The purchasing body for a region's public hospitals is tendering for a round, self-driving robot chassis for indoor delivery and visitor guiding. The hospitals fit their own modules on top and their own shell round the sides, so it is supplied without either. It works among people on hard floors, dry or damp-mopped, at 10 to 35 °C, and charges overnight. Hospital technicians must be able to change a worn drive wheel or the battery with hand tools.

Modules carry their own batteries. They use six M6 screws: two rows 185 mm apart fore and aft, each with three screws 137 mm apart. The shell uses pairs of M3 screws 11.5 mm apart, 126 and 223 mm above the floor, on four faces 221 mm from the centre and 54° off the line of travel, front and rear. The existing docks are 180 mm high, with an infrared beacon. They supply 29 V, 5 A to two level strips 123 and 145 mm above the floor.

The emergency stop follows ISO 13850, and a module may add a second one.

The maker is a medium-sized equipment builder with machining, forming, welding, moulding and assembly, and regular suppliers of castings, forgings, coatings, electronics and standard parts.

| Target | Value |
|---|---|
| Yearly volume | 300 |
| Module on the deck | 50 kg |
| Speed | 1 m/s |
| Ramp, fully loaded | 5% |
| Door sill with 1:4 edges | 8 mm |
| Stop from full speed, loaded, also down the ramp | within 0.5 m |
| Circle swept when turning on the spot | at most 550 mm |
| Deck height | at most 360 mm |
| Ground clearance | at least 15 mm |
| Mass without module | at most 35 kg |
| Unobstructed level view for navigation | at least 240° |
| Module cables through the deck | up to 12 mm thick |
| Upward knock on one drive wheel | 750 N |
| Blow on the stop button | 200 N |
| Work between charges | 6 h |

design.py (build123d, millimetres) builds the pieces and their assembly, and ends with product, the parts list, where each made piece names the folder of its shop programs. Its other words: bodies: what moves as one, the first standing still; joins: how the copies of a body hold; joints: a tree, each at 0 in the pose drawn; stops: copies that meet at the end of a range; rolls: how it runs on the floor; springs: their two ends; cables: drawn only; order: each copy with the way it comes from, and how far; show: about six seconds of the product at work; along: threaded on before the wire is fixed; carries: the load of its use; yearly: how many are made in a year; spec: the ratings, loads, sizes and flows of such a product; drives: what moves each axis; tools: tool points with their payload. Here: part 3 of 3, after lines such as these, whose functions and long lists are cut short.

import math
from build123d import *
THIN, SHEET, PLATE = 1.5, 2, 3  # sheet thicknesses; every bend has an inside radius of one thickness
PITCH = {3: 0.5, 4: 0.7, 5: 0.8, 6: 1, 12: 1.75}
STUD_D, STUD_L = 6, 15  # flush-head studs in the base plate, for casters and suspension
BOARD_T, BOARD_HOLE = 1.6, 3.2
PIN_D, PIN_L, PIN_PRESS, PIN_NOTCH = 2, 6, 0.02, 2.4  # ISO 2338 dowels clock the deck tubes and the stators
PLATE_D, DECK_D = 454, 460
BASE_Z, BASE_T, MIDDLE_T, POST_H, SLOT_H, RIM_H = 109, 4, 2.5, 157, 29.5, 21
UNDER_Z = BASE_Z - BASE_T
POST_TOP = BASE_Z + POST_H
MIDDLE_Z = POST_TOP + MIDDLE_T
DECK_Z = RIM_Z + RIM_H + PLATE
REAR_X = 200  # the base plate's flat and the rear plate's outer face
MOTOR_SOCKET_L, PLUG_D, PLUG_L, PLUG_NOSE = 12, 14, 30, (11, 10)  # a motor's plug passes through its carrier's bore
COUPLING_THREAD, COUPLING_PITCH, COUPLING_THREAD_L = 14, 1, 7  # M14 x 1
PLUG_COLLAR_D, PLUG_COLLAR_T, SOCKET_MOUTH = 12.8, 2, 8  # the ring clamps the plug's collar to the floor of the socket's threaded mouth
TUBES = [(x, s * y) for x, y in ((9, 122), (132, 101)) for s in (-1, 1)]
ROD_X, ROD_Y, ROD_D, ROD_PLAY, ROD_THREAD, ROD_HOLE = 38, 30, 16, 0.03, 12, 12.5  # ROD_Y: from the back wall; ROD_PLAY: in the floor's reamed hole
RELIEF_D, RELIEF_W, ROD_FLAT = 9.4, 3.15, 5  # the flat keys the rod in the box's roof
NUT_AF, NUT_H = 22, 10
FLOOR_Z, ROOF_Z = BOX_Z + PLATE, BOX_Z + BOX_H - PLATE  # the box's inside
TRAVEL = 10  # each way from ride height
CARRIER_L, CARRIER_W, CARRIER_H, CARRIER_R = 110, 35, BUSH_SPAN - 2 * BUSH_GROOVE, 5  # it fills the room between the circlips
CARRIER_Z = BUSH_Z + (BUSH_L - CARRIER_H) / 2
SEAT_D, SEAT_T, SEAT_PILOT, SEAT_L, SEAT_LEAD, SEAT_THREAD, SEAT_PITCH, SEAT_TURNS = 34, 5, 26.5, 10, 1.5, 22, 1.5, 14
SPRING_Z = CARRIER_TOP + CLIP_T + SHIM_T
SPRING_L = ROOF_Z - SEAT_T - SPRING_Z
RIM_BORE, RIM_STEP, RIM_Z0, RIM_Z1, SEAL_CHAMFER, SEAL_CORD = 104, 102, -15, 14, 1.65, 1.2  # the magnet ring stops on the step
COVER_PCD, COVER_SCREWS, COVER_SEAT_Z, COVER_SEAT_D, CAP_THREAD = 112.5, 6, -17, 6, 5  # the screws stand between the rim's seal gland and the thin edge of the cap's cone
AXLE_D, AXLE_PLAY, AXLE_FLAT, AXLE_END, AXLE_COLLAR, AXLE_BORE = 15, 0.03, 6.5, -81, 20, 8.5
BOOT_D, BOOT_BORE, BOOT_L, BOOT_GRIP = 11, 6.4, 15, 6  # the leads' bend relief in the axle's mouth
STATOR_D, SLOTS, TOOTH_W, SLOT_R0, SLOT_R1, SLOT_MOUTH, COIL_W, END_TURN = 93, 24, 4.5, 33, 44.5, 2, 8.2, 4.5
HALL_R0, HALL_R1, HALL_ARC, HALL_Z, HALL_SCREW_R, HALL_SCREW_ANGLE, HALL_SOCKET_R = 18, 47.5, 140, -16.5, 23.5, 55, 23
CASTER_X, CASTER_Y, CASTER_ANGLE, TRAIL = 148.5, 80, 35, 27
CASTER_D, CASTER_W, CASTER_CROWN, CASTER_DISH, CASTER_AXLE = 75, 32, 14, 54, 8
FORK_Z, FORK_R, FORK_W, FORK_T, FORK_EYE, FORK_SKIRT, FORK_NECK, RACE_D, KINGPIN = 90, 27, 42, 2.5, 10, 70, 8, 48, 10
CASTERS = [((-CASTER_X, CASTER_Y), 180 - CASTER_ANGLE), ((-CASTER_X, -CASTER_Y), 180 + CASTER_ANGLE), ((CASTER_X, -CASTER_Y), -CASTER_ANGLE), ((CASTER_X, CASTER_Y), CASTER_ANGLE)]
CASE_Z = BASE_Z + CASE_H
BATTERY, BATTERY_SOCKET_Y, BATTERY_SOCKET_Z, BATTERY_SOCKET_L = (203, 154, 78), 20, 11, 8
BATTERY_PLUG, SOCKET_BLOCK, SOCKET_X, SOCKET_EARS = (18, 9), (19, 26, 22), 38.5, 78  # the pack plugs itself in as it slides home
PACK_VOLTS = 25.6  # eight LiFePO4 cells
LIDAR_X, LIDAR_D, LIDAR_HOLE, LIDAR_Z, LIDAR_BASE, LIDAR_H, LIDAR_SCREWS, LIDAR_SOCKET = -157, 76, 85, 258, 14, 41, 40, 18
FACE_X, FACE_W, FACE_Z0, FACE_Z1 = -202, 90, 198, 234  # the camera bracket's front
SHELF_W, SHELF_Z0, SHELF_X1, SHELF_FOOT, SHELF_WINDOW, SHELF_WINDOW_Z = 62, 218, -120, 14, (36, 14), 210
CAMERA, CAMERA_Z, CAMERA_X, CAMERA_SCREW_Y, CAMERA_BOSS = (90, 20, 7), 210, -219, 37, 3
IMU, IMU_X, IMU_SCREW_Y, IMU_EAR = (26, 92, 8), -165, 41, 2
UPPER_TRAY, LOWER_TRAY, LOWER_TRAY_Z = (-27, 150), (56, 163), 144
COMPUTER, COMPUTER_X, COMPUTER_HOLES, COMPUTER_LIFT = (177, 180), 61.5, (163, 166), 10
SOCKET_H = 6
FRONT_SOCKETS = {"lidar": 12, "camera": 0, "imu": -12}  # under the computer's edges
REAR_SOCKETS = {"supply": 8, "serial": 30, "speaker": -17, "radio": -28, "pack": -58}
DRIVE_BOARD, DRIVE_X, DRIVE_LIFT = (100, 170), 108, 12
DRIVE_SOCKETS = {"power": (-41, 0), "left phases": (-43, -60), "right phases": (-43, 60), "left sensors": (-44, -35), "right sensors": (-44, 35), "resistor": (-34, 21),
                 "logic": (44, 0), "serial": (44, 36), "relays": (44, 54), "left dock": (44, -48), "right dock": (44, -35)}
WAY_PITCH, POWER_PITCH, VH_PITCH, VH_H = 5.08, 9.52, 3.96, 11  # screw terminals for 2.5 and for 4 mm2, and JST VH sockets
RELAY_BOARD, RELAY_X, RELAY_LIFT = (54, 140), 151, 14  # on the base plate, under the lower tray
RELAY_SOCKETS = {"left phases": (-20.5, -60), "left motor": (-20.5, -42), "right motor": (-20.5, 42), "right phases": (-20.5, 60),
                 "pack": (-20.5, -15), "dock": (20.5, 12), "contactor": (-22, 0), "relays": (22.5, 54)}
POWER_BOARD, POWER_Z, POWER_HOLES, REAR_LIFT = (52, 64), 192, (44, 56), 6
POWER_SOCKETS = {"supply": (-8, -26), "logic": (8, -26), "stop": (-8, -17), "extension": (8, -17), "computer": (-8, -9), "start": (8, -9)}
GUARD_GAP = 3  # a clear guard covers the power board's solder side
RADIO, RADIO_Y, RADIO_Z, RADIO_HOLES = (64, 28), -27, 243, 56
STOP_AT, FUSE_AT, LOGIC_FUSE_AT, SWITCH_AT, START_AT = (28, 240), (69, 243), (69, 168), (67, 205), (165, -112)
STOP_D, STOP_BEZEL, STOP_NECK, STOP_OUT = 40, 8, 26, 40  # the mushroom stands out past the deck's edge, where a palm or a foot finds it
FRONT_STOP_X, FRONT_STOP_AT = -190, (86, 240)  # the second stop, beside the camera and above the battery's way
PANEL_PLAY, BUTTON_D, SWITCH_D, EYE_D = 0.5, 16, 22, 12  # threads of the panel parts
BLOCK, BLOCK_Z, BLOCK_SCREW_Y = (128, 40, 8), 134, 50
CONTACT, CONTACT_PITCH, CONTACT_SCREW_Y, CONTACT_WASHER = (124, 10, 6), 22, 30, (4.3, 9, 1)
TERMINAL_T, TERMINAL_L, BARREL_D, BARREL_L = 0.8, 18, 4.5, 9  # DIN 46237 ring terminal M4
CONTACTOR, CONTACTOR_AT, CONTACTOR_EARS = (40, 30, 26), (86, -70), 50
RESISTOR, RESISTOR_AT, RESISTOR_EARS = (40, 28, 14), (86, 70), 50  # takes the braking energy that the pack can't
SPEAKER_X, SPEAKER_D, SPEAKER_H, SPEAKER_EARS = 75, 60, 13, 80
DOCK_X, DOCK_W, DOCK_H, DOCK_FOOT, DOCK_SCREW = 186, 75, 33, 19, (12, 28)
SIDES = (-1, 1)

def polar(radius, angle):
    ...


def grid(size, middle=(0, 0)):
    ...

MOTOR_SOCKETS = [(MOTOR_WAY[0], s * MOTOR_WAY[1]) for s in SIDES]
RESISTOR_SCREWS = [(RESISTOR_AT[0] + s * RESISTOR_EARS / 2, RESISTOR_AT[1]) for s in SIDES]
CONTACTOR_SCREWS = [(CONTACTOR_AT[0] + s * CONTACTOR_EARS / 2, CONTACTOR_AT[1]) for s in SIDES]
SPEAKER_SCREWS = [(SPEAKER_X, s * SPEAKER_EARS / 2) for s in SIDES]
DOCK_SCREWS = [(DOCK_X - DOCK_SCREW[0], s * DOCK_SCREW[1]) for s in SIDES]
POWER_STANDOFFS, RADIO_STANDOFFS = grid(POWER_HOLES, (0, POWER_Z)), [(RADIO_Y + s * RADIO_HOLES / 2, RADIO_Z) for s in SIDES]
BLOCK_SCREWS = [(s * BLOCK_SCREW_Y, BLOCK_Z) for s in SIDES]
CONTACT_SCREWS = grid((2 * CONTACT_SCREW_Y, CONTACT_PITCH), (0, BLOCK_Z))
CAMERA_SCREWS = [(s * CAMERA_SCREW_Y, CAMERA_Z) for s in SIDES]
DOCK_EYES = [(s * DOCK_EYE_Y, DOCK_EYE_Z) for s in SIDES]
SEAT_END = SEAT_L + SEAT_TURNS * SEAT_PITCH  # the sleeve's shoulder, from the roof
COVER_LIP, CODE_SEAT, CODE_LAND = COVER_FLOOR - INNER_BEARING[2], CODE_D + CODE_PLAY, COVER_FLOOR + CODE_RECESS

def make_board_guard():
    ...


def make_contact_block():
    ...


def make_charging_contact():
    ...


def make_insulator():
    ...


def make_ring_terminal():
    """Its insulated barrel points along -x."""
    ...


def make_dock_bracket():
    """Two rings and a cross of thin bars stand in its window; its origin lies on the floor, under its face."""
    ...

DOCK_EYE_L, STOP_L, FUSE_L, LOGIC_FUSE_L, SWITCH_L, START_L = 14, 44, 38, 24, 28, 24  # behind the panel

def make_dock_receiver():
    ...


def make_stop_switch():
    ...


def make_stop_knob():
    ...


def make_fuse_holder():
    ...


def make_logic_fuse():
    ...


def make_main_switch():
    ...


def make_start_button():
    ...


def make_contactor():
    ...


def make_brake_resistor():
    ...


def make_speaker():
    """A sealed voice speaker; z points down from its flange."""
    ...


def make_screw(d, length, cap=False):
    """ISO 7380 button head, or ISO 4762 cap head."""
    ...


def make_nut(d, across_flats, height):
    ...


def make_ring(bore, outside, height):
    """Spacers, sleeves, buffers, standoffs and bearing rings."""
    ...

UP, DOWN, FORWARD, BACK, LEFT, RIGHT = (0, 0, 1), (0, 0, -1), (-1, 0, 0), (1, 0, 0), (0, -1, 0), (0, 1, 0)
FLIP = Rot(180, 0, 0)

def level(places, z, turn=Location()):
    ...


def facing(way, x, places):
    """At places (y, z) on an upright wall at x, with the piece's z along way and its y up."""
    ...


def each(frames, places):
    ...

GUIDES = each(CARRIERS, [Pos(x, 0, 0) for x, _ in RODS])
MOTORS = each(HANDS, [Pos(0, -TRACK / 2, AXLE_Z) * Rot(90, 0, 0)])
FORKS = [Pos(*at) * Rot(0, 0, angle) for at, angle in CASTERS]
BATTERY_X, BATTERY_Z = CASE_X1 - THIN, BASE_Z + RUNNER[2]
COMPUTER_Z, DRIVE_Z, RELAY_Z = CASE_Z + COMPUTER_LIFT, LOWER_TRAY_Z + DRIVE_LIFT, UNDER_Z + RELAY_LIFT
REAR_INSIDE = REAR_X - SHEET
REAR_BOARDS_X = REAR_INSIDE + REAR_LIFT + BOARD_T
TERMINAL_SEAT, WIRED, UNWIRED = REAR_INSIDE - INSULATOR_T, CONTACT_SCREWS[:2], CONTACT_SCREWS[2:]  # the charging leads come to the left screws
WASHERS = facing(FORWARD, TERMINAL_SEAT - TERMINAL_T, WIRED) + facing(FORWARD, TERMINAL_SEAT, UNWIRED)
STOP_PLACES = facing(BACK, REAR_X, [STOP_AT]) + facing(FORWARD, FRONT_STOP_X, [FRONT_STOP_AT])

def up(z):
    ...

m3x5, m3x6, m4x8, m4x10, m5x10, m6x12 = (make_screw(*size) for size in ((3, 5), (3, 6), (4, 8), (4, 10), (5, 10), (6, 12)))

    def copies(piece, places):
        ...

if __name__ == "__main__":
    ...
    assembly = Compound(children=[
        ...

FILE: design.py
        *copies(m3x6, facing(BACK, REAR_BOARDS_X, RADIO_STANDOFFS)),  # Rear board screw
        *copies(make_ring(BOARD_HOLE, 6, GUARD_GAP), facing(BACK, REAR_BOARDS_X, POWER_STANDOFFS)),  # Guard spacer
        *copies(make_board_guard(), facing(BACK, REAR_BOARDS_X + GUARD_GAP, [(0, POWER_Z)])),  # Board guard
        *copies(make_screw(3, 10), facing(BACK, REAR_BOARDS_X + GUARD_GAP + THIN, POWER_STANDOFFS)),  # Guard screw

        *copies(make_contact_block(), facing(BACK, REAR_X, [(0, BLOCK_Z)])),  # Contact block
        *copies(m4x10, facing(FORWARD, REAR_INSIDE, BLOCK_SCREWS)),  # Block screw
        *copies(make_charging_contact(), facing(BACK, REAR_X + BLOCK[2], [(0, BLOCK_Z + s * CONTACT_PITCH / 2) for s in SIDES])),  # Charging contact
        *copies(make_insulator(), facing(FORWARD, REAR_INSIDE, CONTACT_SCREWS)),  # Contact insulator
        *copies(make_ring_terminal(), facing(FORWARD, TERMINAL_SEAT, WIRED)),  # Ring terminal
        *copies(make_ring(*CONTACT_WASHER), WASHERS),  # Contact washer
        *copies(make_screw(4, 20), each(WASHERS, up(CONTACT_WASHER[2]))),  # Contact screw
        *copies(make_stop_switch(), STOP_PLACES),  # Stop switch
        *copies(make_stop_knob(), STOP_PLACES),  # Stop knob
        *copies(make_fuse_holder(), facing(BACK, REAR_X, [FUSE_AT])),  # Fuse holder
        *copies(make_logic_fuse(), facing(BACK, REAR_X, [LOGIC_FUSE_AT])),  # Logic fuse
        *copies(make_nut(EYE_D, 15, 2.5), facing(FORWARD, REAR_INSIDE, [LOGIC_FUSE_AT])),  # Fuse nut
        *copies(make_main_switch(), facing(BACK, REAR_X, [SWITCH_AT])),  # Main switch
        Pos(*START_AT, MIDDLE_Z) * make_start_button(),  # Start button-1
        *copies(make_nut(BUTTON_D, 19, 3), facing(FORWARD, REAR_INSIDE, [FUSE_AT]) + level([START_AT], POST_TOP, FLIP) + level(MOTOR_SOCKETS, BASE_Z)),  # Button nut
        *copies(make_nut(SWITCH_D, 25, 3), facing(FORWARD, REAR_INSIDE, [STOP_AT, SWITCH_AT]) + facing(BACK, FRONT_STOP_X + PLATE, [FRONT_STOP_AT])),  # Switch nut
        Pos(*CONTACTOR_AT, BASE_Z) * make_contactor(),  # Contactor-1
        *copies(m4x10, level(CONTACTOR_SCREWS, BASE_Z + PLATE)),  # Contactor screw
        Pos(*RESISTOR_AT, BASE_Z) * make_brake_resistor(),  # Brake resistor-1
        *copies(m4x10, level(RESISTOR_SCREWS, BASE_Z + PLATE)),  # Resistor screw
        Pos(SPEAKER_X, 0, UNDER_Z) * FLIP * make_speaker(),  # Speaker-1
        Pos(DOCK_X, 0, 0) * make_dock_bracket(),  # Dock bracket-1
        *copies(m4x10, level(SPEAKER_SCREWS, UNDER_Z - PLATE, FLIP) + level(DOCK_SCREWS, UNDER_Z - SHEET, FLIP)),  # Underside screw
        *copies(make_dock_receiver(), facing(BACK, DOCK_X, DOCK_EYES)),  # Dock receiver
        *copies(make_nut(EYE_D, 15, 2.5), facing(FORWARD, DOCK_X - SHEET, DOCK_EYES)),  # Receiver nut
    ])


def named(piece, *numbers):
    return [f"{piece}-{n}" for n in numbers]


def made(material, finish, **more):
    return {"material": material, "finish": finish, **more}


def thread(d, pitch, start, end, male=False):
    return {"male": male, "d": d, "pitch": pitch, "from": list(start), "to": list(end)}


def unit(name, material, finish, grams, *threads):
    return {"bought": name, "material": material, "finish": finish, "grams": grams, **({"threads": list(threads)} if threads else {})}


def panel_thread(d):
    return thread(d, 1, (0, 0, 0), (0, 0, -10), male=True)


STEEL, GRAPHITE, BLACK_STEEL = "mild steel S235", "#3a3a3c paint", "blackened steel"
MADE = {
    **{name: made("structural steel S355", GRAPHITE) for name in ("Base plate", "Suspension box")},
    **{name: made(STEEL, GRAPHITE) for name in ("Middle plate", "Cross brace", "Stop bracket")},
    **{name: made("steel DC01", GRAPHITE) for name in ("Outer post", "Rear plate", "Battery box", "Battery cover", "Camera bracket", "Lidar shelf", "Dock bracket")},
    **{name: made("aluminium 5052-H32", GRAPHITE) for name in ("Deck underplate", "Upper tray", "Lower tray")},
    **{name: made("aluminium 6061-T6", "#1f1f21 paint") for name in ("Inner post", "Deck tube", "Front pillar")},
    **{name: made("aluminium 6061-T6", "aluminium") for name in ("Carrier", "Stator hub", "Wheel rim", "Motor cover")},
    **{name: made("FR4", "#0c8a10 plastic") for name in ("Drive board", "Power board", "Hall board")},
    "Deck plate": made(STEEL, "#626264 paint"),
    "Rim hoop": made("steel DC01", "zinc steel"),
    "Deck rim": made("PC", "white plastic"),
    "Wheel cap": made("aluminium 6061-T6", "#e9e9ec paint"),
    "Tyre": made("rubber NR", "black rubber"),
    "Motor axle": made("steel C45", BLACK_STEEL),
    "Guide rod": made("hardened shaft steel", "steel"),
    "Seat sleeve": made("aluminium 6061-T6", "aluminium", threads=[thread(SEAT_THREAD, SEAT_PITCH, (0, 0, 0), (0, 0, SEAT_END - RELIEF_W), male=True)]),
    "Spring seat": made("aluminium 6061-T6", "aluminium", threads=[thread(SEAT_THREAD, SEAT_PITCH, (0, 0, 0), (0, 0, SEAT_L))]),
    "Spring": made("spring steel", "zinc steel"),
    "Axle clamp": made(STEEL, "zinc steel"),
    "Battery pad": made("foam", "black foam"),
    "Battery runner": made("PC", "black plastic"),
    "Contact block": made("acetal (POM)", "black plastic"),
    "Charging contact": made("brass C360", "brass"),
    "Battery strip": made("foam", "black foam"),
    "Battery rail": made("ABS", "black plastic"),
    "Board guard": made("PC", "clear"),
    "Relay board": made("FR4", "black plastic"),
}
SCREWS = {  # these, and the rods' nuts too, go in with medium thread lock; the guard's and the lidar's, which touch plastic, have a nylon patch instead
    "ISO7380 M3x5": ("Cover screw", "Top screw", "Shelf screw", "Camera screw"), "ISO7380 M3x6": ("Lidar screw", "Drive board screw", "Relay board screw", "Computer screw", "Rear board screw"),
    "ISO7380 M3x10": ("Guard screw",), "ISO7380 M3x14": ("Hall screw",), "ISO7380 M4x8": ("Battery box screw", "Tray screw"), "ISO7380 M4x10": ("Block screw", "Contactor screw", "Resistor screw", "Socket screw", "Underside screw"),
    "ISO7380 M4x12": ("Tube screw",), "ISO7380 M5x10": ("Frame screw", "Brace screw", "Stop bracket screw"), "ISO7380 M6x12": ("Post screw", "Deck screw"),
    "ISO4762 M3x35": ("Motor screw",), "ISO4762 M6x20": ("Clamp screw", "Pillar screw"),
}
CASTER = "swivel castor 75 x 32, double ball race, 60 kg"
STATOR = "frameless outer-rotor motor stator 93 x 22, 24 slots, 24 V 150 W"
LIDAR = "spinning 2D lidar 76 x 41 with brushless motor, 5 V 2 W, 10 Hz"
DEPTH_CAMERA = "depth camera module 90 x 20, USB 5 V 2 W"
MOTOR_PLUG = "overmoulded motor plug with M14x1 coupling ring and vibration lock, 3 poles 20 A and 8 signal poles"
STOP = "emergency stop switch 22 mm with 40 mm mushroom, latching, 2 NC, 24 V 3 A"
BOUGHT = {
    **{name: {"bought": size, "finish": BLACK_STEEL} for size, names in SCREWS.items() for name in names},
    **{name: {"bought": "CLINCH M5"} for name in ("Frame nut", "Brace nut", "Stop bracket nut")},
    **{name: {"bought": "CLINCH M4"} for name in ("Base nut", "Tube nut", "Battery box nut")},
    **{name: {"bought": "CLINCH M3"} for name in ("Top nut", "Cover nut", "Shelf nut")},
    "Base stud": {"bought": f"STUD M{STUD_D}x{STUD_L}", "finish": BLACK_STEEL},
    **{name: {"bought": f"ISO7040 M{STUD_D}", "finish": BLACK_STEEL} for name in ("Box nut", "Caster nut")},
    "Payload standoff": {"bought": f"STANDOFF M6x{RIM_H + PLATE}"},
    "Drive standoff": {"bought": f"STANDOFF M3x{DRIVE_LIFT}"},
    "Computer standoff": {"bought": f"STANDOFF M3x{COMPUTER_LIFT}", "finish": BLACK_STEEL},
    "Relay standoff": {"bought": f"STANDOFF M3x{RELAY_LIFT}"},
    "Contact screw": {"bought": "ISO7380 M4x20", "finish": "brass"},
    **{name: {"bought": f"ISO2338 {PIN_D}x{PIN_L}"} for name in ("Tube pin", "Stator pin")},
    "Rear standoff": {"bought": f"STANDOFF M3x{REAR_LIFT}"},
    **{f"Cover bearing {ring} ring": {"bought": "BEARING 6903"} for ring in ("inner", "outer")},  # both bearings with lip seals and extra clearance, 2RS C3
    **{f"Cap bearing {ring} ring": {"bought": "BEARING 6001"} for ring in ("inner", "outer")},
    "Motor seal": {"bought": f"ORING {RIM_BORE}x{SEAL_CORD}"},
    "Cap seal": {"bought": f"ORING {RIM_STEP}x{SEAL_CORD}"},
    "Guide bush": unit("LME16LUU linear ball bushing 16 x 26 x 68, sealed and greased", "bearing steel 100Cr6", "steel", 100),
    "Circlip": {**unit("DIN 471 circlip 26 x 1.2", "spring steel", BLACK_STEEL, 2), "flexible": True},
    "Spring shim": unit("DIN 988 shim ring 26 x 37 x 1", "steel", "steel", 4.3),
    "Rod nut": unit("EN 14399-4 wide hexagon nut M12", "steel", "zinc steel", 23, thread(ROD_THREAD, PITCH[12], (0, 0, 0), (0, 0, NUT_H))),
    "Button nut": unit("panel nut M16x1", "brass", "nickel", 3, thread(BUTTON_D, 1, (0, 0, 0), (0, 0, 3))),
    "Switch nut": unit("panel nut M22x1", "brass", "nickel", 4, thread(SWITCH_D, 1, (0, 0, 0), (0, 0, 3))),
    **{name: unit("panel nut M12x1", "brass", BLACK_STEEL, 2, thread(EYE_D, 1, (0, 0, 0), (0, 0, 2.5))) for name in ("Receiver nut", "Fuse nut")},
    "Grommet": unit("push-in cable grommet 19 x 22 x 4", "rubber", "black rubber", 2),
    "Rebound buffer": unit("rubber buffer ring 34 x 25 x 12", "rubber", "black rubber", 6),
    "Bump buffer": unit("polyurethane buffer ring 25 x 17 x 6, 90 Shore A", "polyurethane", "#c9c9c6 plastic", 1.9),
    "Slot liner": unit("silicone sleeving 12 x 0.5, 7 long", "silicone", "white rubber", 0.2),
    "Lead boot": unit("push-in bend relief for a bore of 8.5", "rubber", "black rubber", 1),
    "Hub key": unit("DIN 6885 A parallel key 5 x 5 x 12", "steel", "steel", 2),
    "Contact washer": unit("DIN 6796 conical spring washer M4", "spring steel", "zinc steel", 0.4),
    "Contact insulator": unit("insulating shoulder bush M4, flange 14 x 4, neck 8 x 2", "PA6-GF30", "black plastic", 0.9),
    "Ring terminal": unit("DIN 46237 insulated ring terminal M4, 1.5 mm2", "copper", "tin", 0.8),
    "Hall spacer": unit("nylon spacer 6 x 3.2 x 7", "PA6", "white plastic", 0.2),
    "Guard spacer": unit("nylon spacer 6 x 3.2 x 3", "PA6", "black plastic", 0.1),
    "Hall latch": unit("Hall latch DRV5013, TO-92S, 5 V 3 mA", "epoxy", "black plastic", 0.1),
    "Stator": unit(STATOR, "electrical steel", "steel", 450),
    "Winding": unit(STATOR, "copper", "copper", 270),
    "Magnet ring": unit("frameless outer-rotor motor magnet ring 104 x 22, 20 poles of N42SH", "steel", "nickel", 255),
    "Code ring": unit("magnetic code ring 78 x 64 x 2.2, 56 pole pairs of 4 mm", "ferrite", "black plastic", 12),
    "Caster plate": unit(CASTER, "steel", "#333335 paint", 170),
    "Caster fork": unit(CASTER, "steel", "#333335 paint", 160),
    "Caster wheel": unit(CASTER, "polyurethane", "#2b2b2d plastic", 110),
    "Battery": unit("LiFePO4 battery pack 25.6 V 20 Ah, 40 A, with protection board, thermistor and RS-485 gauge", "PVC", "#24407a plastic", 4200),
    "Battery socket": unit("floating drawer connector, 4 poles 40 A and 3 signal poles", "PBT", "black plastic", 40),
    "Computer": unit("fanless navigation computer board 177 x 180, 12 V 15 W", "FR4", "#0c8a10 plastic", 300),
    "Radio": unit("Wi-Fi module 64 x 28, USB 5 V 1 W", "FR4", "#0c8a10 plastic", 9),
    "Inertial sensor": unit("inertial sensor module, USB 5 V 0.3 W", "ABS", "#26365a plastic", 25),
    "Lidar base": unit(LIDAR, "ABS", "#2b2b2d plastic", 110, *[thread(3, PITCH[3], (x, y, 0), (x, y, 6)) for x, y in grid((LIDAR_SCREWS, LIDAR_SCREWS))]),
    "Lidar head": unit(LIDAR, "ABS", "#2b2b2d plastic", 80),
    "Camera bar": unit(DEPTH_CAMERA, "aluminium", "#4a4a4e paint", 25),
    "Camera board": unit(DEPTH_CAMERA, "FR4", "#1d5a1f plastic", 8, *[thread(3, PITCH[3], (y, 0, 0), (y, 0, CAMERA_BOSS + BOARD_T)) for y, _ in CAMERA_SCREWS]),
    "Camera lens": unit(DEPTH_CAMERA, "glass", "chrome", 0.1),
    "Camera flex": unit(DEPTH_CAMERA, "polyimide", "#a87838 plastic", 0.1),
    "Camera head": unit(DEPTH_CAMERA, "stainless steel", "steel", 0.1),
    "Dock receiver": unit("infrared docking receiver M12, 5 V 0.1 W", "ABS", "black plastic", 6, panel_thread(EYE_D)),
    "Speaker": unit("sealed speaker 60 mm, 4 ohm 3 W", "ABS", "#4a4a4e plastic", 55),
    "Contactor": unit("DC contactor 40 A, coil 24 V 2 W", "PBT", "#4a4a4e plastic", 60),
    "Brake resistor": unit("aluminium-housed braking resistor 8.2 ohm 30 W, with leads", "aluminium", "#4a4a4e paint", 40),
    "Motor socket": unit("panel socket M16 with M14x1 screw locking, 3 poles 20 A and 8 signal poles", "PA6", "black plastic", 11.5, panel_thread(BUTTON_D),
                         thread(COUPLING_THREAD, COUPLING_PITCH, (0, 0, PLATE + SOCKET_MOUTH), (0, 0, PLATE))),
    "Motor plug": unit(MOTOR_PLUG, "PA6", "black plastic", 8),
    "Coupling ring": unit(MOTOR_PLUG, "brass", "nickel", 8, thread(COUPLING_THREAD, COUPLING_PITCH, (0, 0, COUPLING_THREAD_L), (0, 0, 0), male=True)),
    "Stop switch": unit(STOP, "PA6", "yellow plastic", 40, panel_thread(SWITCH_D)),
    "Stop knob": unit(STOP, "PA6", "red plastic", 15),
    "Fuse holder": unit("panel fuse holder with fuse 6.3 x 32, 30 A", "PBT", "black plastic", 18, panel_thread(BUTTON_D)),
    "Logic fuse": unit("panel fuse holder with fuse 5 x 20, 5 A", "PBT", "black plastic", 7, panel_thread(EYE_D)),
    "Main switch": unit("latching main switch 22 mm, 32 V 30 A", "PA6", "black plastic", 35, panel_thread(SWITCH_D)),
    "Start button": unit("push button switch 16 mm, 24 V 2 A", "stainless steel", "chrome", 16, panel_thread(BUTTON_D)),
}


def span(piece, count, group=1):
    """The copies of one of several like groups of count copies."""
    return named(piece, *range((group - 1) * count + 1, group * count + 1))


def of(n, *pieces):
    return [f"{piece}-{n}" for piece in pieces]


WHEELS = {"left": 1, "right": 2}
CORNERS = {"front right": 1, "front left": 2, "rear left": 3, "rear right": 4}
bodies, joins, joints, stops, springs, drives = {"frame": []}, [], [], [], [], []
for side, n in WHEELS.items():
    bodies[f"{side} carrier"] = [*of(n, "Carrier", "Axle clamp", "Motor axle", "Lead boot", "Hub key", "Stator hub", "Stator pin", "Stator", "Winding", "Hall board", "Cover bearing inner ring", "Cap bearing inner ring"),
                                 *[copy for piece in ("Guide bush", "Spring shim", "Rebound buffer", "Slot liner", "Hall spacer", "Hall screw") for copy in span(piece, 2, n)],
                                 *span("Circlip", 4, n), *span("Clamp screw", 4, n), *span("Hall latch", 3, n)]
    bodies[f"{side} wheel"] = [*of(n, "Wheel rim", "Tyre", "Wheel cap", "Motor cover", "Magnet ring", "Code ring", "Cover bearing outer ring", "Cap bearing outer ring", "Motor seal", "Cap seal"),
                               *span("Motor screw", COVER_SCREWS, n)]
    joins += [[*of(n, a, b), how] for a, b, how in (
        ("Stator hub", "Motor axle", "press"), ("Stator", "Stator hub", "glue"), ("Magnet ring", "Wheel rim", "glue"), ("Tyre", "Wheel rim", "glue"), ("Code ring", "Motor cover", "glue"),
        ("Stator pin", "Stator hub", "press"), ("Lead boot", "Motor axle", "press"),
        ("Cover bearing inner ring", "Motor axle", "press"), ("Cap bearing inner ring", "Motor axle", "press"),  # the standing rings are only a push fit (j6)
        ("Cover bearing outer ring", "Motor cover", "press"), ("Cap bearing outer ring", "Wheel cap", "press"))]
    joins += [[nut, f"Suspension box-{n}", "press"] for nut in span("Brace nut", 4, n)]
    joins += [[latch, f"Hall board-{n}", "solder"] for latch in span("Hall latch", 3, n)] + [[liner, f"Motor axle-{n}", "glue"] for liner in span("Slot liner", 2, n)]
    joints += [{"name": f"{side} suspension", "type": "slide", "on": "frame", "moves": f"{side} carrier", "at": list(GUIDES[2 * n - 1].position + Vector(0, 0, CARRIER_Z + CARRIER_H / 2)), "axis": UP, "range": [-TRAVEL, TRAVEL]},
               {"name": f"{side} wheel", "type": "hinge", "on": f"{side} carrier", "moves": f"{side} wheel", "at": list(MOTORS[n - 1].position), "axis": LEFT}]
    stops += [{"joint": f"{side} suspension", "at": -TRAVEL, "between": [f"Rebound buffer-{2 * n}", f"Suspension box-{n}"]}, {"joint": f"{side} suspension", "at": TRAVEL, "between": of(2 * n, "Guide bush", "Bump buffer")}]
    for k in (2 * n - 1, 2 * n):
        rod = GUIDES[k - 1].position
        seat, turns = f"{side} {'front' if rod.X < 0 else 'rear'} seat", 360 * SEAT_TURNS
        bodies[seat] = [f"Spring seat-{k}"]
        joins += [[clip, f"Guide bush-{k}", "snap"] for clip in span("Circlip", 2, k)] + [[*of(k, "Rebound buffer", "Guide bush"), "press"], [*of(k, "Bump buffer", "Seat sleeve"), "glue"]]
        joints += [{"name": seat, "type": "screw", "on": "frame", "moves": seat, "at": list(rod + Vector(0, 0, ROOF_Z - SEAT_L / 2)), "axis": DOWN, "pitch": SEAT_PITCH, "range": [0, turns], "holds_by": of(k, "Spring seat", "Seat sleeve")}]
        stops += [{"joint": seat, "at": 0, "between": [f"Spring seat-{k}", f"Suspension box-{n}"]}, {"joint": seat, "at": turns, "between": of(k, "Spring seat", "Seat sleeve")}]
        springs += [{"copy": f"Spring-{k}", "from": [f"{side} carrier", list(rod + Vector(0, 0, SPRING_Z))], "to": [seat, list(rod + Vector(0, 0, SPRING_Z + SPRING_L))]}]
    drives += [{"joint": f"{side} wheel", "by": of(n, "Stator", "Magnet ring"), "rated": 5, "peak": 9, "speed": 820, "brake": False}]  # direct drive: 1 m/s, and 143 N of pull from the pair
for corner, n in CORNERS.items():
    fork = FORKS[n - 1]
    bodies[f"{corner} fork"], bodies[f"{corner} caster"] = [f"Caster fork-{n}"], [f"Caster wheel-{n}"]
    joints += [{"name": f"{corner} swivel", "type": "hinge", "on": "frame", "moves": f"{corner} fork", "at": list(fork.position + Vector(0, 0, FORK_Z)), "axis": UP},
               {"name": f"{corner} caster", "type": "hinge", "on": f"{corner} fork", "moves": f"{corner} caster", "at": list((fork * Pos(TRAIL, 0, CASTER_D / 2)).position), "axis": [*polar(1, CASTERS[n - 1][1] - 90), 0]}]
bodies["lidar head"] = ["Lidar head-1"]
joints += [{"name": "lidar", "type": "hinge", "on": "frame", "moves": "lidar head", "at": [LIDAR_X, 0, LIDAR_Z + LIDAR_BASE], "axis": UP}]
drives += [{"joint": "lidar", "by": ["Lidar base-1", "Lidar head-1"], "rated": 0.01, "peak": 0.02, "speed": 3600}]

FLANGED = [*span("Outer post", 4), "Rear plate-1", "Rear plate-1"]  # what the frame nuts are clinched into, below and above
CLINCHED = {"Payload standoff": (6, "Deck plate-1"), "Drive standoff": (8, "Lower tray-1"), "Computer standoff": (4, "Upper tray-1"), "Rear standoff": (6, "Rear plate-1"),
            "Base stud": (24, "Base plate-1"), "Base nut": (10, "Base plate-1"), "Relay standoff": (4, "Base plate-1"), "Tube nut": (12, "Middle plate-1"), "Shelf nut": (2, "Lidar shelf-1"), "Stop bracket nut": (2, "Stop bracket-1"),
            "Battery box nut": (4, "Battery box-1"), "Top nut": (8, "Battery box-1"), "Cover nut": (4, "Battery box-1")}
joins += [[nut, sheet, "press"] for nut, sheet in zip(span("Frame nut", 12), 2 * FLANGED)]
joins += [[copy, sheet, "press"] for piece, (count, sheet) in CLINCHED.items() for copy in span(piece, count)]
joins += [[*of(n, "Tube pin", "Deck tube"), "press"] for n in range(1, len(TUBES) + 1)]
TAPED = {"Battery runner": "Base plate-1", "Battery rail": "Battery box-1", "Battery strip": "Battery box-1", "Battery pad": "Battery cover-1"}
joins += [["Deck rim-1", "Rim hoop-1", "glue"]] + [[copy, sheet, "glue"] for piece, sheet in TAPED.items() for copy in span(piece, 2)]  # adhesive tape


def put(copies, way, travel):
    return {"put": [copies] if isinstance(copies, str) else copies, "from": list(way), "travel": travel}


def first(*copies):
    return {"put": list(copies)}


def group(name, *steps):
    return {"group": name, "steps": list(steps)}


def drive_module(side, n):
    """The motor is built on its axle and clamped in the carrier, which slides into its box at full droop; the rods then pin it from below."""
    out, inward = (LEFT, RIGHT) if n == 1 else (RIGHT, LEFT)
    pair = (2 * n - 1, 2 * n)
    return [
        group(f"{side} cover", first(f"Motor cover-{n}"), put(of(n, "Cover bearing outer ring", "Cover bearing inner ring"), out, 30), put(f"Code ring-{n}", out, 20), put(f"Motor seal-{n}", out, 20)),
        group(f"{side} cap", first(f"Wheel cap-{n}"), put(of(n, "Cap bearing outer ring", "Cap bearing inner ring"), inward, 30), put(f"Cap seal-{n}", inward, 20)),
        group(f"{side} rotor", first(f"Wheel rim-{n}"), put(f"Magnet ring-{n}", inward, 40), put(f"Tyre-{n}", out, 50)),
        group(f"{side} sensors", first(f"Hall board-{n}"), put(span("Hall latch", 3, n), out, 15)),
        group(f"{side} motor", first(f"Motor axle-{n}"), put(f"Slot liner-{2 * n - 1}", DOWN, 10), put(f"Slot liner-{2 * n}", UP, 10), put(f"Hub key-{n}", DOWN, 10),
              put(f"Stator hub-{n}", out, 50), put(f"Stator pin-{n}", UP, 10), put(of(n, "Stator", "Winding"), inward, 110),
              put(span("Hall spacer", 2, n), inward, 80), put(f"@{side} sensors", inward, 80), put(span("Hall screw", 2, n), inward, 80), put(f"@{side} cover", inward, 80), put(f"@{side} rotor", out, 60),
              put(f"@{side} cap", out, 40), put(span("Motor screw", COVER_SCREWS, n), inward, 60), put(f"Lead boot-{n}", inward, 15)),
        *[group(f"seat {k}", first(f"Seat sleeve-{k}"), put(f"Spring seat-{k}", UP, 15), put(f"Bump buffer-{k}", DOWN, 10)) for k in pair],
        group(f"{side} carrier", first(f"Carrier-{n}"), put(span("Guide bush", 2, n), UP, 65), put([f"Circlip-{2 * k - 1}" for k in pair], DOWN, 15), put([f"Circlip-{2 * k}" for k in pair], UP, 15),
              put(span("Spring shim", 2, n), UP, 15), put(span("Rebound buffer", 2, n), DOWN, 15), put(f"@{side} motor", out, 60), put(f"Axle clamp-{n}", DOWN, 70), put(span("Clamp screw", 4, n), DOWN, 70),
              put(span("Spring", 2, n), UP, 40), put([f"@seat {k}" for k in pair], UP, 65)),
        group(f"{side} drive", first(f"Suspension box-{n}"), put(span("Brace nut", 4, n), out, 60), {"put": [f"@{side} carrier"], "path": [[0, 0, -TRAVEL], [75 * v for v in out]]},
              put(span("Guide rod", 2, n), DOWN, 180), put([f"Rod nut-{2 * k}" for k in pair], UP, 25), put([f"Rod nut-{2 * k - 1}" for k in pair], DOWN, 25)),
    ]


order = [
    *drive_module("left", 1), *drive_module("right", 2),
    *[group(f"post {n}", first(f"Outer post-{n}"), put(f"Frame nut-{n}", UP, 10), put(f"Frame nut-{n + 6}", DOWN, 10)) for n in range(1, 5)],
    group("battery box", first("Battery box-1"), *[{"put": named("Battery box nut", n, n + 2), "path": [[0, 0, 6], [0, -25 * s, 0], [0, 0, -20]]} for n, s in zip((1, 2), SIDES)],
          *[{"put": named("Cover nut", n, n + 2), "path": [[6, 0, 0], [0, -25 * s, 0], [-20, 0, 0]]} for n, s in zip((1, 2), SIDES)], put(span("Top nut", 8), DOWN, 100), put(span("Battery strip", 2), DOWN, 100),
          *[{"put": [f"Battery rail-{n}"], "path": [[0, -25 * s, 0], [0, 0, -20]]} for n, s in zip((1, 2), SIDES)]),
    group("battery cover", first("Battery cover-1"), put(span("Battery pad", 2), BACK, 20)),
    group("rear panel", first("Rear plate-1"), put(named("Frame nut", 5, 6), UP, 5), put(named("Frame nut", 11, 12), DOWN, 5), put(span("Rear standoff", 6), FORWARD, 15),
          put("Contact block-1", BACK, 20), put(span("Block screw", 2), FORWARD, 30), put(span("Charging contact", 2), BACK, 20), put(span("Contact insulator", 4), FORWARD, 25),
          put(span("Ring terminal", 2), FORWARD, 25), put(span("Contact washer", 4), FORWARD, 25), put(span("Contact screw", 4), FORWARD, 35),
          put(["Power board-1", "Radio-1"], BACK, 25), put(span("Rear board screw", 2), BACK, 20), put(span("Guard spacer", 4), BACK, 20), put("Board guard-1", BACK, 20), put(span("Guard screw", 4), BACK, 20),
          put(["Stop switch-1", "Stop knob-1"], BACK, 60), put(["Fuse holder-1", "Logic fuse-1", "Main switch-1"], BACK, 50), put(["Button nut-1", "Fuse nut-1", *span("Switch nut", 2)], FORWARD, 50)),
    group("lower tray", first("Lower tray-1"), put(span("Drive standoff", 8), DOWN, 20), put("Drive board-1", UP, 30), put(span("Drive board screw", 8), UP, 30)),
    group("upper tray", first("Upper tray-1"), put(span("Computer standoff", 4), DOWN, 20)),
    group("lidar", first("Lidar shelf-1"), {"put": span("Shelf nut", 2), "path": [[6, 0, 0], [0, 0, -40]]}, put(["Lidar base-1", "Lidar head-1"], UP, 20), put(span("Lidar screw", 4), DOWN, 70)),
    group("camera", first("Camera bracket-1"), put(["Camera board-1", "Camera bar-1", "Camera flex-1", *span("Camera lens", 2), *span("Camera head", 4)], FORWARD, 20), put(span("Camera screw", 2), BACK, 20)),
    group("docking eyes", first("Dock bracket-1"), put(span("Dock receiver", 2), BACK, 25), put(span("Receiver nut", 2), FORWARD, 25)),
    group("front stop", first("Stop bracket-1"), put(span("Stop bracket nut", 2), DOWN, 10), put(["Stop switch-2", "Stop knob-2"], FORWARD, 60), put("Switch nut-3", BACK, 50)),
    group("middle plate", first("Middle plate-1"), put(span("Tube nut", 12), DOWN, 10), put("Start button-1", UP, 35), put("Button nut-2", DOWN, 35),
          put("@front stop", DOWN, 60), put(span("Stop bracket screw", 2), UP, 35)),
    group("deck top", first("Deck plate-1"), put(span("Payload standoff", 6), UP, 35)),
    *[group(f"tube {n}", first(f"Deck tube-{n}"), put(f"Tube pin-{n}", RIGHT, 10)) for n in range(1, 5)],
    group("deck", first("Deck underplate-1"), put("Rim hoop-1", UP, 20), put("Deck rim-1", UP, 30), put([f"@tube {n}" for n in range(1, 5)], UP, 60), put("@deck top", UP, 35),
          put(span("Deck screw", 5), DOWN, 45), put("Front pillar-1", DOWN, 40), put("Pillar screw-1", DOWN, 50)),
    first("Base plate-1"), put(span("Base stud", 24), UP, 20), put(span("Base nut", 6), DOWN, 10), put(named("Base nut", 7, 8, 9, 10), UP, 10), put(span("Relay standoff", 4), DOWN, 20),
    put("Grommet-1", UP, 15), put(span("Motor socket", 2), DOWN, 20), put(span("Button nut", 2, 2), UP, 20),
    *[put(of(n, "Caster plate", "Caster fork", "Caster wheel"), DOWN, 30) for n in CORNERS.values()],
    *[{**put(span("Caster nut", 4, n), DOWN, 10), "aside": dict.fromkeys(of(n, "Caster fork", "Caster wheel"), (0, 0, -5))} for n in CORNERS.values()],  # the fork is swivelled clear of each nut in turn
    put(["Speaker-1", "@docking eyes"], DOWN, 110), put(span("Underside screw", 4), DOWN, 40),
    put(["Contactor-1", "Brake resistor-1", "Battery socket-1", "Relay board-1"], UP, 20),
    put([*span("Contactor screw", 2), *span("Resistor screw", 2), *span("Socket screw", 2), *span("Relay board screw", 4)], UP, 35),
    put(span("Inner post", 4), UP, 20), put(span("Post screw", 4), DOWN, 30),
    put(span("Battery runner", 2), UP, 10), put("@battery box", UP, 170), put(span("Battery box screw", 4), DOWN, 30),
    put(["@left drive", "@right drive"], DOWN, 200), put(span("Box nut", 8), DOWN, 30), *[put(of(n, "Motor plug", "Coupling ring"), DOWN, 25) for n in WHEELS.values()],
    put("Cross brace-1", UP, 70), put(span("Brace screw", 2), RIGHT, 20), put(span("Brace screw", 2, 2), LEFT, 20),
    put("Battery-1", FORWARD, 270), put("@battery cover", FORWARD, 50), put(span("Cover screw", 4), FORWARD, 20),
    put("@lower tray", BACK, 170), put(span("Tray screw", 2), BACK, 70),
    put("@upper tray", UP, 100), put(span("Tray screw", 2, 2), BACK, 70), put(span("Top screw", 2, 4), UP, 20), put("Computer-1", UP, 80), put(span("Computer screw", 4), UP, 30),
    put("Inertial sensor-1", UP, 20), put(span("Top screw", 2), UP, 20), put("@camera", UP, 80), put(span("Top screw", 2, 2), UP, 80),
    put("@lidar", UP, 80), put(span("Top screw", 2, 3), UP, 110), put(span("Shelf screw", 2), FORWARD, 25),
    put([f"@post {n}" for n in range(1, 5)], UP, 30), put("@rear panel", BACK, 60), put(span("Frame screw", 6), DOWN, 30),
    put("@middle plate", UP, 70), put([*span("Frame screw", 6, 2), *span("Post screw", 4, 2)], UP, 40),
    put("@deck", UP, 50), put(span("Tube screw", 12), UP, 65),
]


def lead(d, colour, *corners, carried=0, carrier=None):
    """A cable along straight runs, bent at a good three diameters; its first corners may ride on a carrier."""
    points = [Vector(p) for p in corners]
    ways = [(b - a).normalized() for a, b in zip(points, points[1:])]
    through = [(0, points[0], ways[0])]
    for k, (before, after) in enumerate(zip(ways, ways[1:]), 1):
        back = max(3.1 * d * math.tan(math.radians(before.get_angle(after)) / 2), d)
        through += [(k, points[k] - before * back, before), (k, points[k] + after * back, after)]
    through += [(len(ways), points[-1], ways[-1])]
    return {"d": d, "finish": f"{colour} rubber", "through": [[carrier if k < carried else "frame", [round(v, 1) for v in p], [round(v, 2) for v in w]] for k, p, w in through]}


def beside(offset, *corners):
    """The corners of a core that keeps its place in a bundle round every bend."""
    points, shift = [Vector(p) for p in corners], Vector(offset)
    ways = [(b - a).normalized() for a, b in zip(points, points[1:])]
    moved = [points[0] + shift]
    for corner, before, after in zip(points[1:], ways, ways[1:]):
        mitre = (before + after).normalized()
        moved.append(corner + shift - before * shift.dot(mitre) / before.dot(mitre))
        shift -= mitre * 2 * shift.dot(mitre)
    return [*moved, points[-1] + shift]


def abreast(d, colours, pitch, *corners):
    """Single wires, side by side in y."""
    return [lead(d, colour, *[(x, y + (k - (len(colours) - 1) / 2) * pitch, z) for x, y, z in corners]) for k, colour in enumerate(colours)]


def motor_leads(side, n):
    """From winding and Hall board through the axle, and in a loose bow to the plug; then from the socket to the boards."""
    motor, carrier, (x, y) = MOTORS[n - 1], f"{side} carrier", MOTOR_SOCKETS[n - 1]
    inside = lambda *at: (motor * Pos(*at)).position
    bow = [inside(0, 0, COVER_LIP), inside(0, 0, AXLE_END - BOOT_L - 22), (x / 3, 0.9 * y, BOW_Z), (x, y, BOW_Z), (x, y, UNDER_Z - PLATE - PLUG_L)]
    core = lambda u, v: beside(inside(u, v, 0) - motor.position, *bow)[1:]
    rear, (sx, sy, _) = UNDER_Z + MOTOR_SOCKET_L, drive(f"{side} sensors")
    (tx, ty, tz), (mx, my, _) = relay_entry(f"{side} phases"), relay_entry(f"{side} motor")
    return [*[lead(PHASE_D, "black", inside(u, SLOT_R0 - 1, z), inside(u, v, z), *core(u, v), carried=3, carrier=carrier) for u, v, z in ((-1.9, 0.4, -12.8), (0, 1.85, -14.2), (1.9, 0.4, -12.8))],
            lead(3, "black", inside(0, 2.6 - HALL_SOCKET_R, -15), inside(0, -1.45, -13), *core(0, -1.45), carried=3, carrier=carrier),
            lead(3, "black", (x - 4, y, rear), (x - 4, y, OVER_Z), (sx, sy, OVER_Z), drive(f"{side} sensors")),
            *abreast(PHASE_D, 3 * ["black"], WAY_PITCH, (x + 2, y, rear), (x + 2, y, 133), (62, my, 133), (100, my, 133), (116, my, tz), (mx, my, tz)),
            *abreast(PHASE_D, 3 * ["black"], WAY_PITCH, (TERMINAL_X, ty, TERMINAL_Z), (48, ty, TERMINAL_Z), (48, ty, UNDER_TRAY), (115, ty, UNDER_TRAY), (115, ty, tz), (tx, ty, tz))]


def drive(socket, height=SOCKET_H):
    return DRIVE_X + DRIVE_SOCKETS[socket][0], DRIVE_SOCKETS[socket][1], DRIVE_Z + BOARD_T + height


def relay(socket):
    return RELAY_X + RELAY_SOCKETS[socket][0], RELAY_SOCKETS[socket][1], RELAY_Z + BOARD_T + SOCKET_H


def relay_entry(terminal):
    x, y = RELAY_SOCKETS[terminal]
    return RELAY_X + x + math.copysign(5, x), y, RELAY_Z + BOARD_T + 5


def power(socket, x=REAR_BOARDS_X - BOARD_T - SOCKET_H, across=0):
    return x, across - POWER_SOCKETS[socket][0], POWER_Z + POWER_SOCKETS[socket][1]


def computer(socket, out=0):
    s, sockets = (-1, FRONT_SOCKETS) if socket in FRONT_SOCKETS else (1, REAR_SOCKETS)
    return COMPUTER_X + s * (COMPUTER[0] / 2 + out), sockets[socket], COMPUTER_Z - SOCKET_H / 2


TERMINAL_X, TERMINAL_Z, OVER_Z = DRIVE_X + DRIVE_SOCKETS["left phases"][0] - 4, DRIVE_Z + BOARD_T + 5, DRIVE_Z + 28
PHASE_D, BOW_Z, UNDER_TRAY, UNDER_RELAYS, RISER_X = 2.2, 46, LOWER_TRAY_Z - 4, BASE_Z + 5, 182
PACK_X, PACK_Z, PACK_TOP = SOCKET_X + SOCKET_BLOCK[0] / 2, BATTERY_Z + BATTERY_SOCKET_Z, BASE_Z + SOCKET_BLOCK[2]
TABS = {name: (CONTACTOR_AT[0] + x, CONTACTOR_AT[1] + CONTACTOR[1] / 2 + 5, BASE_Z + 18) for name, x in (("out", -12), ("in", 0), ("coil", 12))}

FUSE_LOW, SWITCH_TOP, SWITCH_LOW = FUSE_AT[1] - BUTTON_D / 2, SWITCH_AT[1] + SWITCH_D / 2, SWITCH_AT[1] - SWITCH_D / 2
BARREL_X, POWER_WAY, SUPPLY_X = TERMINAL_SEAT - (BARREL_D - TERMINAL_T) / 2, POWER_PITCH / 2, REAR_BOARDS_X - BOARD_T - VH_H

#   Pack, 25.6 V 30 A: battery, its socket, 30 A fuse, main switch; 4 mm2 wire.
#   Drives, 25.6 V, 2 x 6 A rated and 2 x 12 A peak: main switch, 40 A contactor, the drive board's 32 A terminal; 4 mm2 wire.
#   Logic, 25.6 V 2 A: main switch, 5 A panel fuse, 0.75 mm2 wire, power board with its own 2 A fuse, and from there the drive board's controller.
#   Run, 25.6 V 0.3 A: from the power board while the stop circuit is closed. It precharges the drives; the controller then pulls in contactor and relays from it.
#   Computer, 12 V 2 A: the power board's converter. Lidar, camera, inertial sensor and radio take 5 V from the computer's USB.
#   Charge, 29.2 V 5 A: the two rear contacts, the relay board's ideal diode (so they are dead off the dock) and 8 A fuse, the pack's inlet; 1.5 mm2 wire.
#   The boards' plugs, and the ties and braided sleeves of all leads, aren't drawn
# Loads
#   Each motor: three half bridges on the drive board, two changeover relays on the relay board, its socket and plug; three cores of 1.5 mm2.
#   It brakes electrically: into the pack, into the resistor above 31 V, and on its own windings, which the relays short whenever Run is lost.
#   Each Hall board (three Hall latches and the encoder, 5 V): the drive board's controller, by an eight-core lead through the same plug.
#   The latches and the encoder (AS5304B, not the push-pull AS5304A) have open drains, which the drive board pulls up to its 3.3 V.
#   One contact of each stop switch drops the power board's self-holding relay, the other cuts Run itself; only the start button brings it back.
#   The front stop is in series with the rear one: four cores join the switches, and the two that return are crimped to those of the board's plug.
#   A stop on the buyer's module goes in series with both, in place of the link plug in the power board's extension socket.
#   Docking receivers: the drive board. Speaker, the drive board's serial line and the pack's gauge (charge, current, temperature): the computer.
cables = [
    lead(4, "red", (PACK_X, 25, PACK_Z), (119, 25, 116), (119, 76, 116), (168, 76, 116), (168, 76, 205), (168, FUSE_AT[0], FUSE_LOW)),
    lead(4, "red", (180, FUSE_AT[0], FUSE_LOW), (180, SWITCH_AT[0], SWITCH_TOP)),
    lead(4, "red", (180, SWITCH_AT[0] - SWITCH_D / 2, SWITCH_AT[1]), (180, 42, SWITCH_AT[1]), (180, 42, UNDER_TRAY), (TABS["in"][0], 8, UNDER_TRAY), (TABS["in"][0], -25, TABS["in"][2]), TABS["in"]),
    lead(4, "red", TABS["out"], (TABS["out"][0], -POWER_WAY, TABS["out"][2]), (44, -POWER_WAY, TABS["out"][2]), (44, -POWER_WAY, TERMINAL_Z), (TERMINAL_X, -POWER_WAY, TERMINAL_Z)),
    lead(4, "black", (44, 12, PACK_TOP), (44, POWER_WAY, TERMINAL_Z), (TERMINAL_X, POWER_WAY, TERMINAL_Z)),
    lead(4, "red", (186, SWITCH_AT[0], SWITCH_LOW), (186, LOGIC_FUSE_AT[0], LOGIC_FUSE_AT[1] + EYE_D / 2)),
    lead(1.8, "red", (186, LOGIC_FUSE_AT[0] - EYE_D / 2, LOGIC_FUSE_AT[1]), power("supply", 186, VH_PITCH / 2), power("supply", SUPPLY_X, VH_PITCH / 2)),
    lead(1.8, "black", (PACK_X, 19, PACK_Z), (110, 19, UNDER_RELAYS), (RISER_X, 19, UNDER_RELAYS), (RISER_X, 19, 145), power("supply", RISER_X, -VH_PITCH / 2), power("supply", SUPPLY_X, -VH_PITCH / 2)),
    lead(2.5, "black", power("logic"), power("logic", 175), (175, -2, OVER_Z), (*drive("logic")[:2], OVER_Z), drive("logic")),
    lead(3, "black", power("stop"), power("stop", 186), (186, STOP_AT[0], 198), (168, STOP_AT[0], 212), (168, STOP_AT[0], STOP_AT[1] - SWITCH_D / 2)),
    lead(3, "black", (FRONT_STOP_X + STOP_L, *FRONT_STOP_AT), (100, *FRONT_STOP_AT), (125, *STOP_AT), (REAR_X - STOP_L, *STOP_AT)),
    lead(2.5, "black", drive("relays"), (*drive("relays")[:2], OVER_Z), (*relay("relays")[:2], OVER_Z), relay("relays")),
    lead(2.5, "black", relay("contactor"), (*relay("contactor")[:2], 137), (TABS["coil"][0], -10, 137), (TABS["coil"][0], -30, TABS["coil"][2]), TABS["coil"]),
    *abreast(1.8, 2 * ["black"], VH_PITCH, (RESISTOR_AT[0] - RESISTOR[0] / 2, 78, 119), (42, 78, 119), (42, 78, 190), (*drive("resistor")[:2], 190), drive("resistor", VH_H)),
    lead(2.5, "black", power("computer"), power("computer", 174), computer("supply", 24), computer("supply")),
    lead(2.5, "black", power("start"), power("start", 187), (187, -8, 230), (*START_AT, 230), (*START_AT, MIDDLE_Z - START_L)),
    lead(2.5, "black", computer("serial"), computer("serial", 22), (172, drive("serial")[1], OVER_Z), (*drive("serial")[:2], OVER_Z), drive("serial")),
    lead(2.5, "black", (42, -26, PACK_TOP), (42, -26, 187), (90, -26, 187), (140, REAR_SOCKETS["pack"], 187), (170, REAR_SOCKETS["pack"], 187), computer("pack", 20), computer("pack")),
    lead(2.5, "black", (REAR_INSIDE, RADIO_Y + 10, RADIO_Z - 4), (170, RADIO_Y + 10, RADIO_Z - 4), computer("radio", 20), computer("radio")),
    *abreast(1.2, ["red", "black"], 2, (SPEAKER_X + SPEAKER_D / 2, 0, UNDER_Z - 3), (118, 0, UNDER_Z - 3), (130, 0, 93), (146, 0, 93), (146, 0, UNDER_RELAYS), (160, 4, UNDER_RELAYS),
             (RISER_X, REAR_SOCKETS["speaker"], UNDER_RELAYS), computer("speaker", RISER_X - COMPUTER_X - COMPUTER[0] / 2), computer("speaker")),
    *[lead(2, "black", (DOCK_X - DOCK_EYE_L, y, z), (164, y, z), (153, 2 * s - 3, z), (153, 2 * s - 3, UNDER_RELAYS), (RISER_X, drive(socket)[1], UNDER_RELAYS), (RISER_X, drive(socket)[1], OVER_Z), (*drive(socket)[:2], OVER_Z), drive(socket))
      for s, (y, z), socket in zip(SIDES, DOCK_EYES, ("left dock", "right dock"))],
    *[lead(2.5, colour, (BARREL_X, y + TERMINAL_L, z), *[(BARREL_X, way, z)] * (s > 0), (BARREL_X, way, relay_entry("dock")[2]), (relay_entry("dock")[0], way, relay_entry("dock")[2]))
      for s, colour, (y, z) in zip(SIDES, ("black", "red"), WIRED) for way in [RELAY_SOCKETS["dock"][1] + s * WAY_PITCH / 2]],
    *abreast(2.5, ["black", "red"], WAY_PITCH, relay_entry("pack"), (112, *relay_entry("pack")[1:]), (100, -BATTERY_SOCKET_Y, PACK_Z - 1), (PACK_X, -BATTERY_SOCKET_Y, PACK_Z - 1)),
    lead(3, "black", (LIDAR_X + LIDAR_SOCKET, 0, LIDAR_Z - 5), (LIDAR_X + LIDAR_SOCKET, FRONT_SOCKETS["lidar"], SHELF_WINDOW_Z), (-110, FRONT_SOCKETS["lidar"], SHELF_WINDOW_Z), computer("lidar", 60), computer("lidar")),
    lead(3, "black", (FACE_X + THIN, 0, CAMERA_Z), (-110, 0, SHELF_WINDOW_Z), computer("camera", 60), computer("camera")),
    lead(2.5, "black", (IMU_X + IMU[0] / 2, FRONT_SOCKETS["imu"], CASE_Z + 4), (-145, FRONT_SOCKETS["imu"], CASE_Z + 4), (-128, FRONT_SOCKETS["imu"], SHELF_WINDOW_Z - 2), (-110, FRONT_SOCKETS["imu"], SHELF_WINDOW_Z - 2), computer("imu", 60), computer("imu")),
    *motor_leads("left", 1), *motor_leads("right", 2),
]


def rolled(mm):
    return {f"{corner} caster": math.degrees(2 * mm / CASTER_D) for corner in CORNERS}


def swivelled(heading):
    """Every fork trails toward heading, by the shorter way round."""
    return {f"{corner} swivel": (heading - CASTERS[n - 1][1] + 180) % 360 - 180 for corner, n in CORNERS.items()}


show = [
    {"move": {"roll": 120, "lidar": 720, **swivelled(0), **rolled(40)}, "seconds": 1.2},
    {"move": {"roll": 300, "lidar": 1200, "left suspension": TRAVEL, **rolled(220)}, "seconds": 0.8, "steady": True},
    {"move": {"roll": 480, "lidar": 1680, "left suspension": 0, "right suspension": TRAVEL, **rolled(400)}, "seconds": 0.8, "steady": True},
    {"move": {"roll": 600, "lidar": 2160, "right suspension": 0, **rolled(520)}, "seconds": 0.8},
    {"move": {"roll": 480, "lidar": 2760, **swivelled(180), **rolled(580)}, "seconds": 1},
    {"move": {"roll": 0, "lidar": 3600, **rolled(1060)}, "seconds": 1.6},
]

product = {
    "name": "Round mobile robot chassis",
    "yearly": 300,
    "pieces": {**{name: {"folder": name.lower().replace(" ", "_"), **piece} for name, piece in MADE.items()}, **BOUGHT},
    "bodies": bodies, "joins": joins, "joints": joints, "stops": stops, "springs": springs, "drives": drives, "cables": cables, "order": order,
    "rolls": {"along": FORWARD, "wheels": [["left wheel", "Tyre-1"], ["right wheel", "Tyre-2"]]},
    "tools": [{"on": "Deck plate-1", "at": [0, 0, DECK_Z], "payload_kg": 50}],
    "carries": [{"on": ["Deck plate-1"], "newtons": 490}],
    "show": show,
    "spec": {"size": [DECK_D / 2 + REAR_X + STOP_OUT, DECK_D, DECK_Z], "grams": 30000, "volts": PACK_VOLTS,
             "mates": [["Payload standoff-1", "M6"]],
             "loads": [{"joint": "left suspension", "newtons": 750}]},  # a knock on one wheel: twice what it bears when the loaded robot stands on a ridge
}
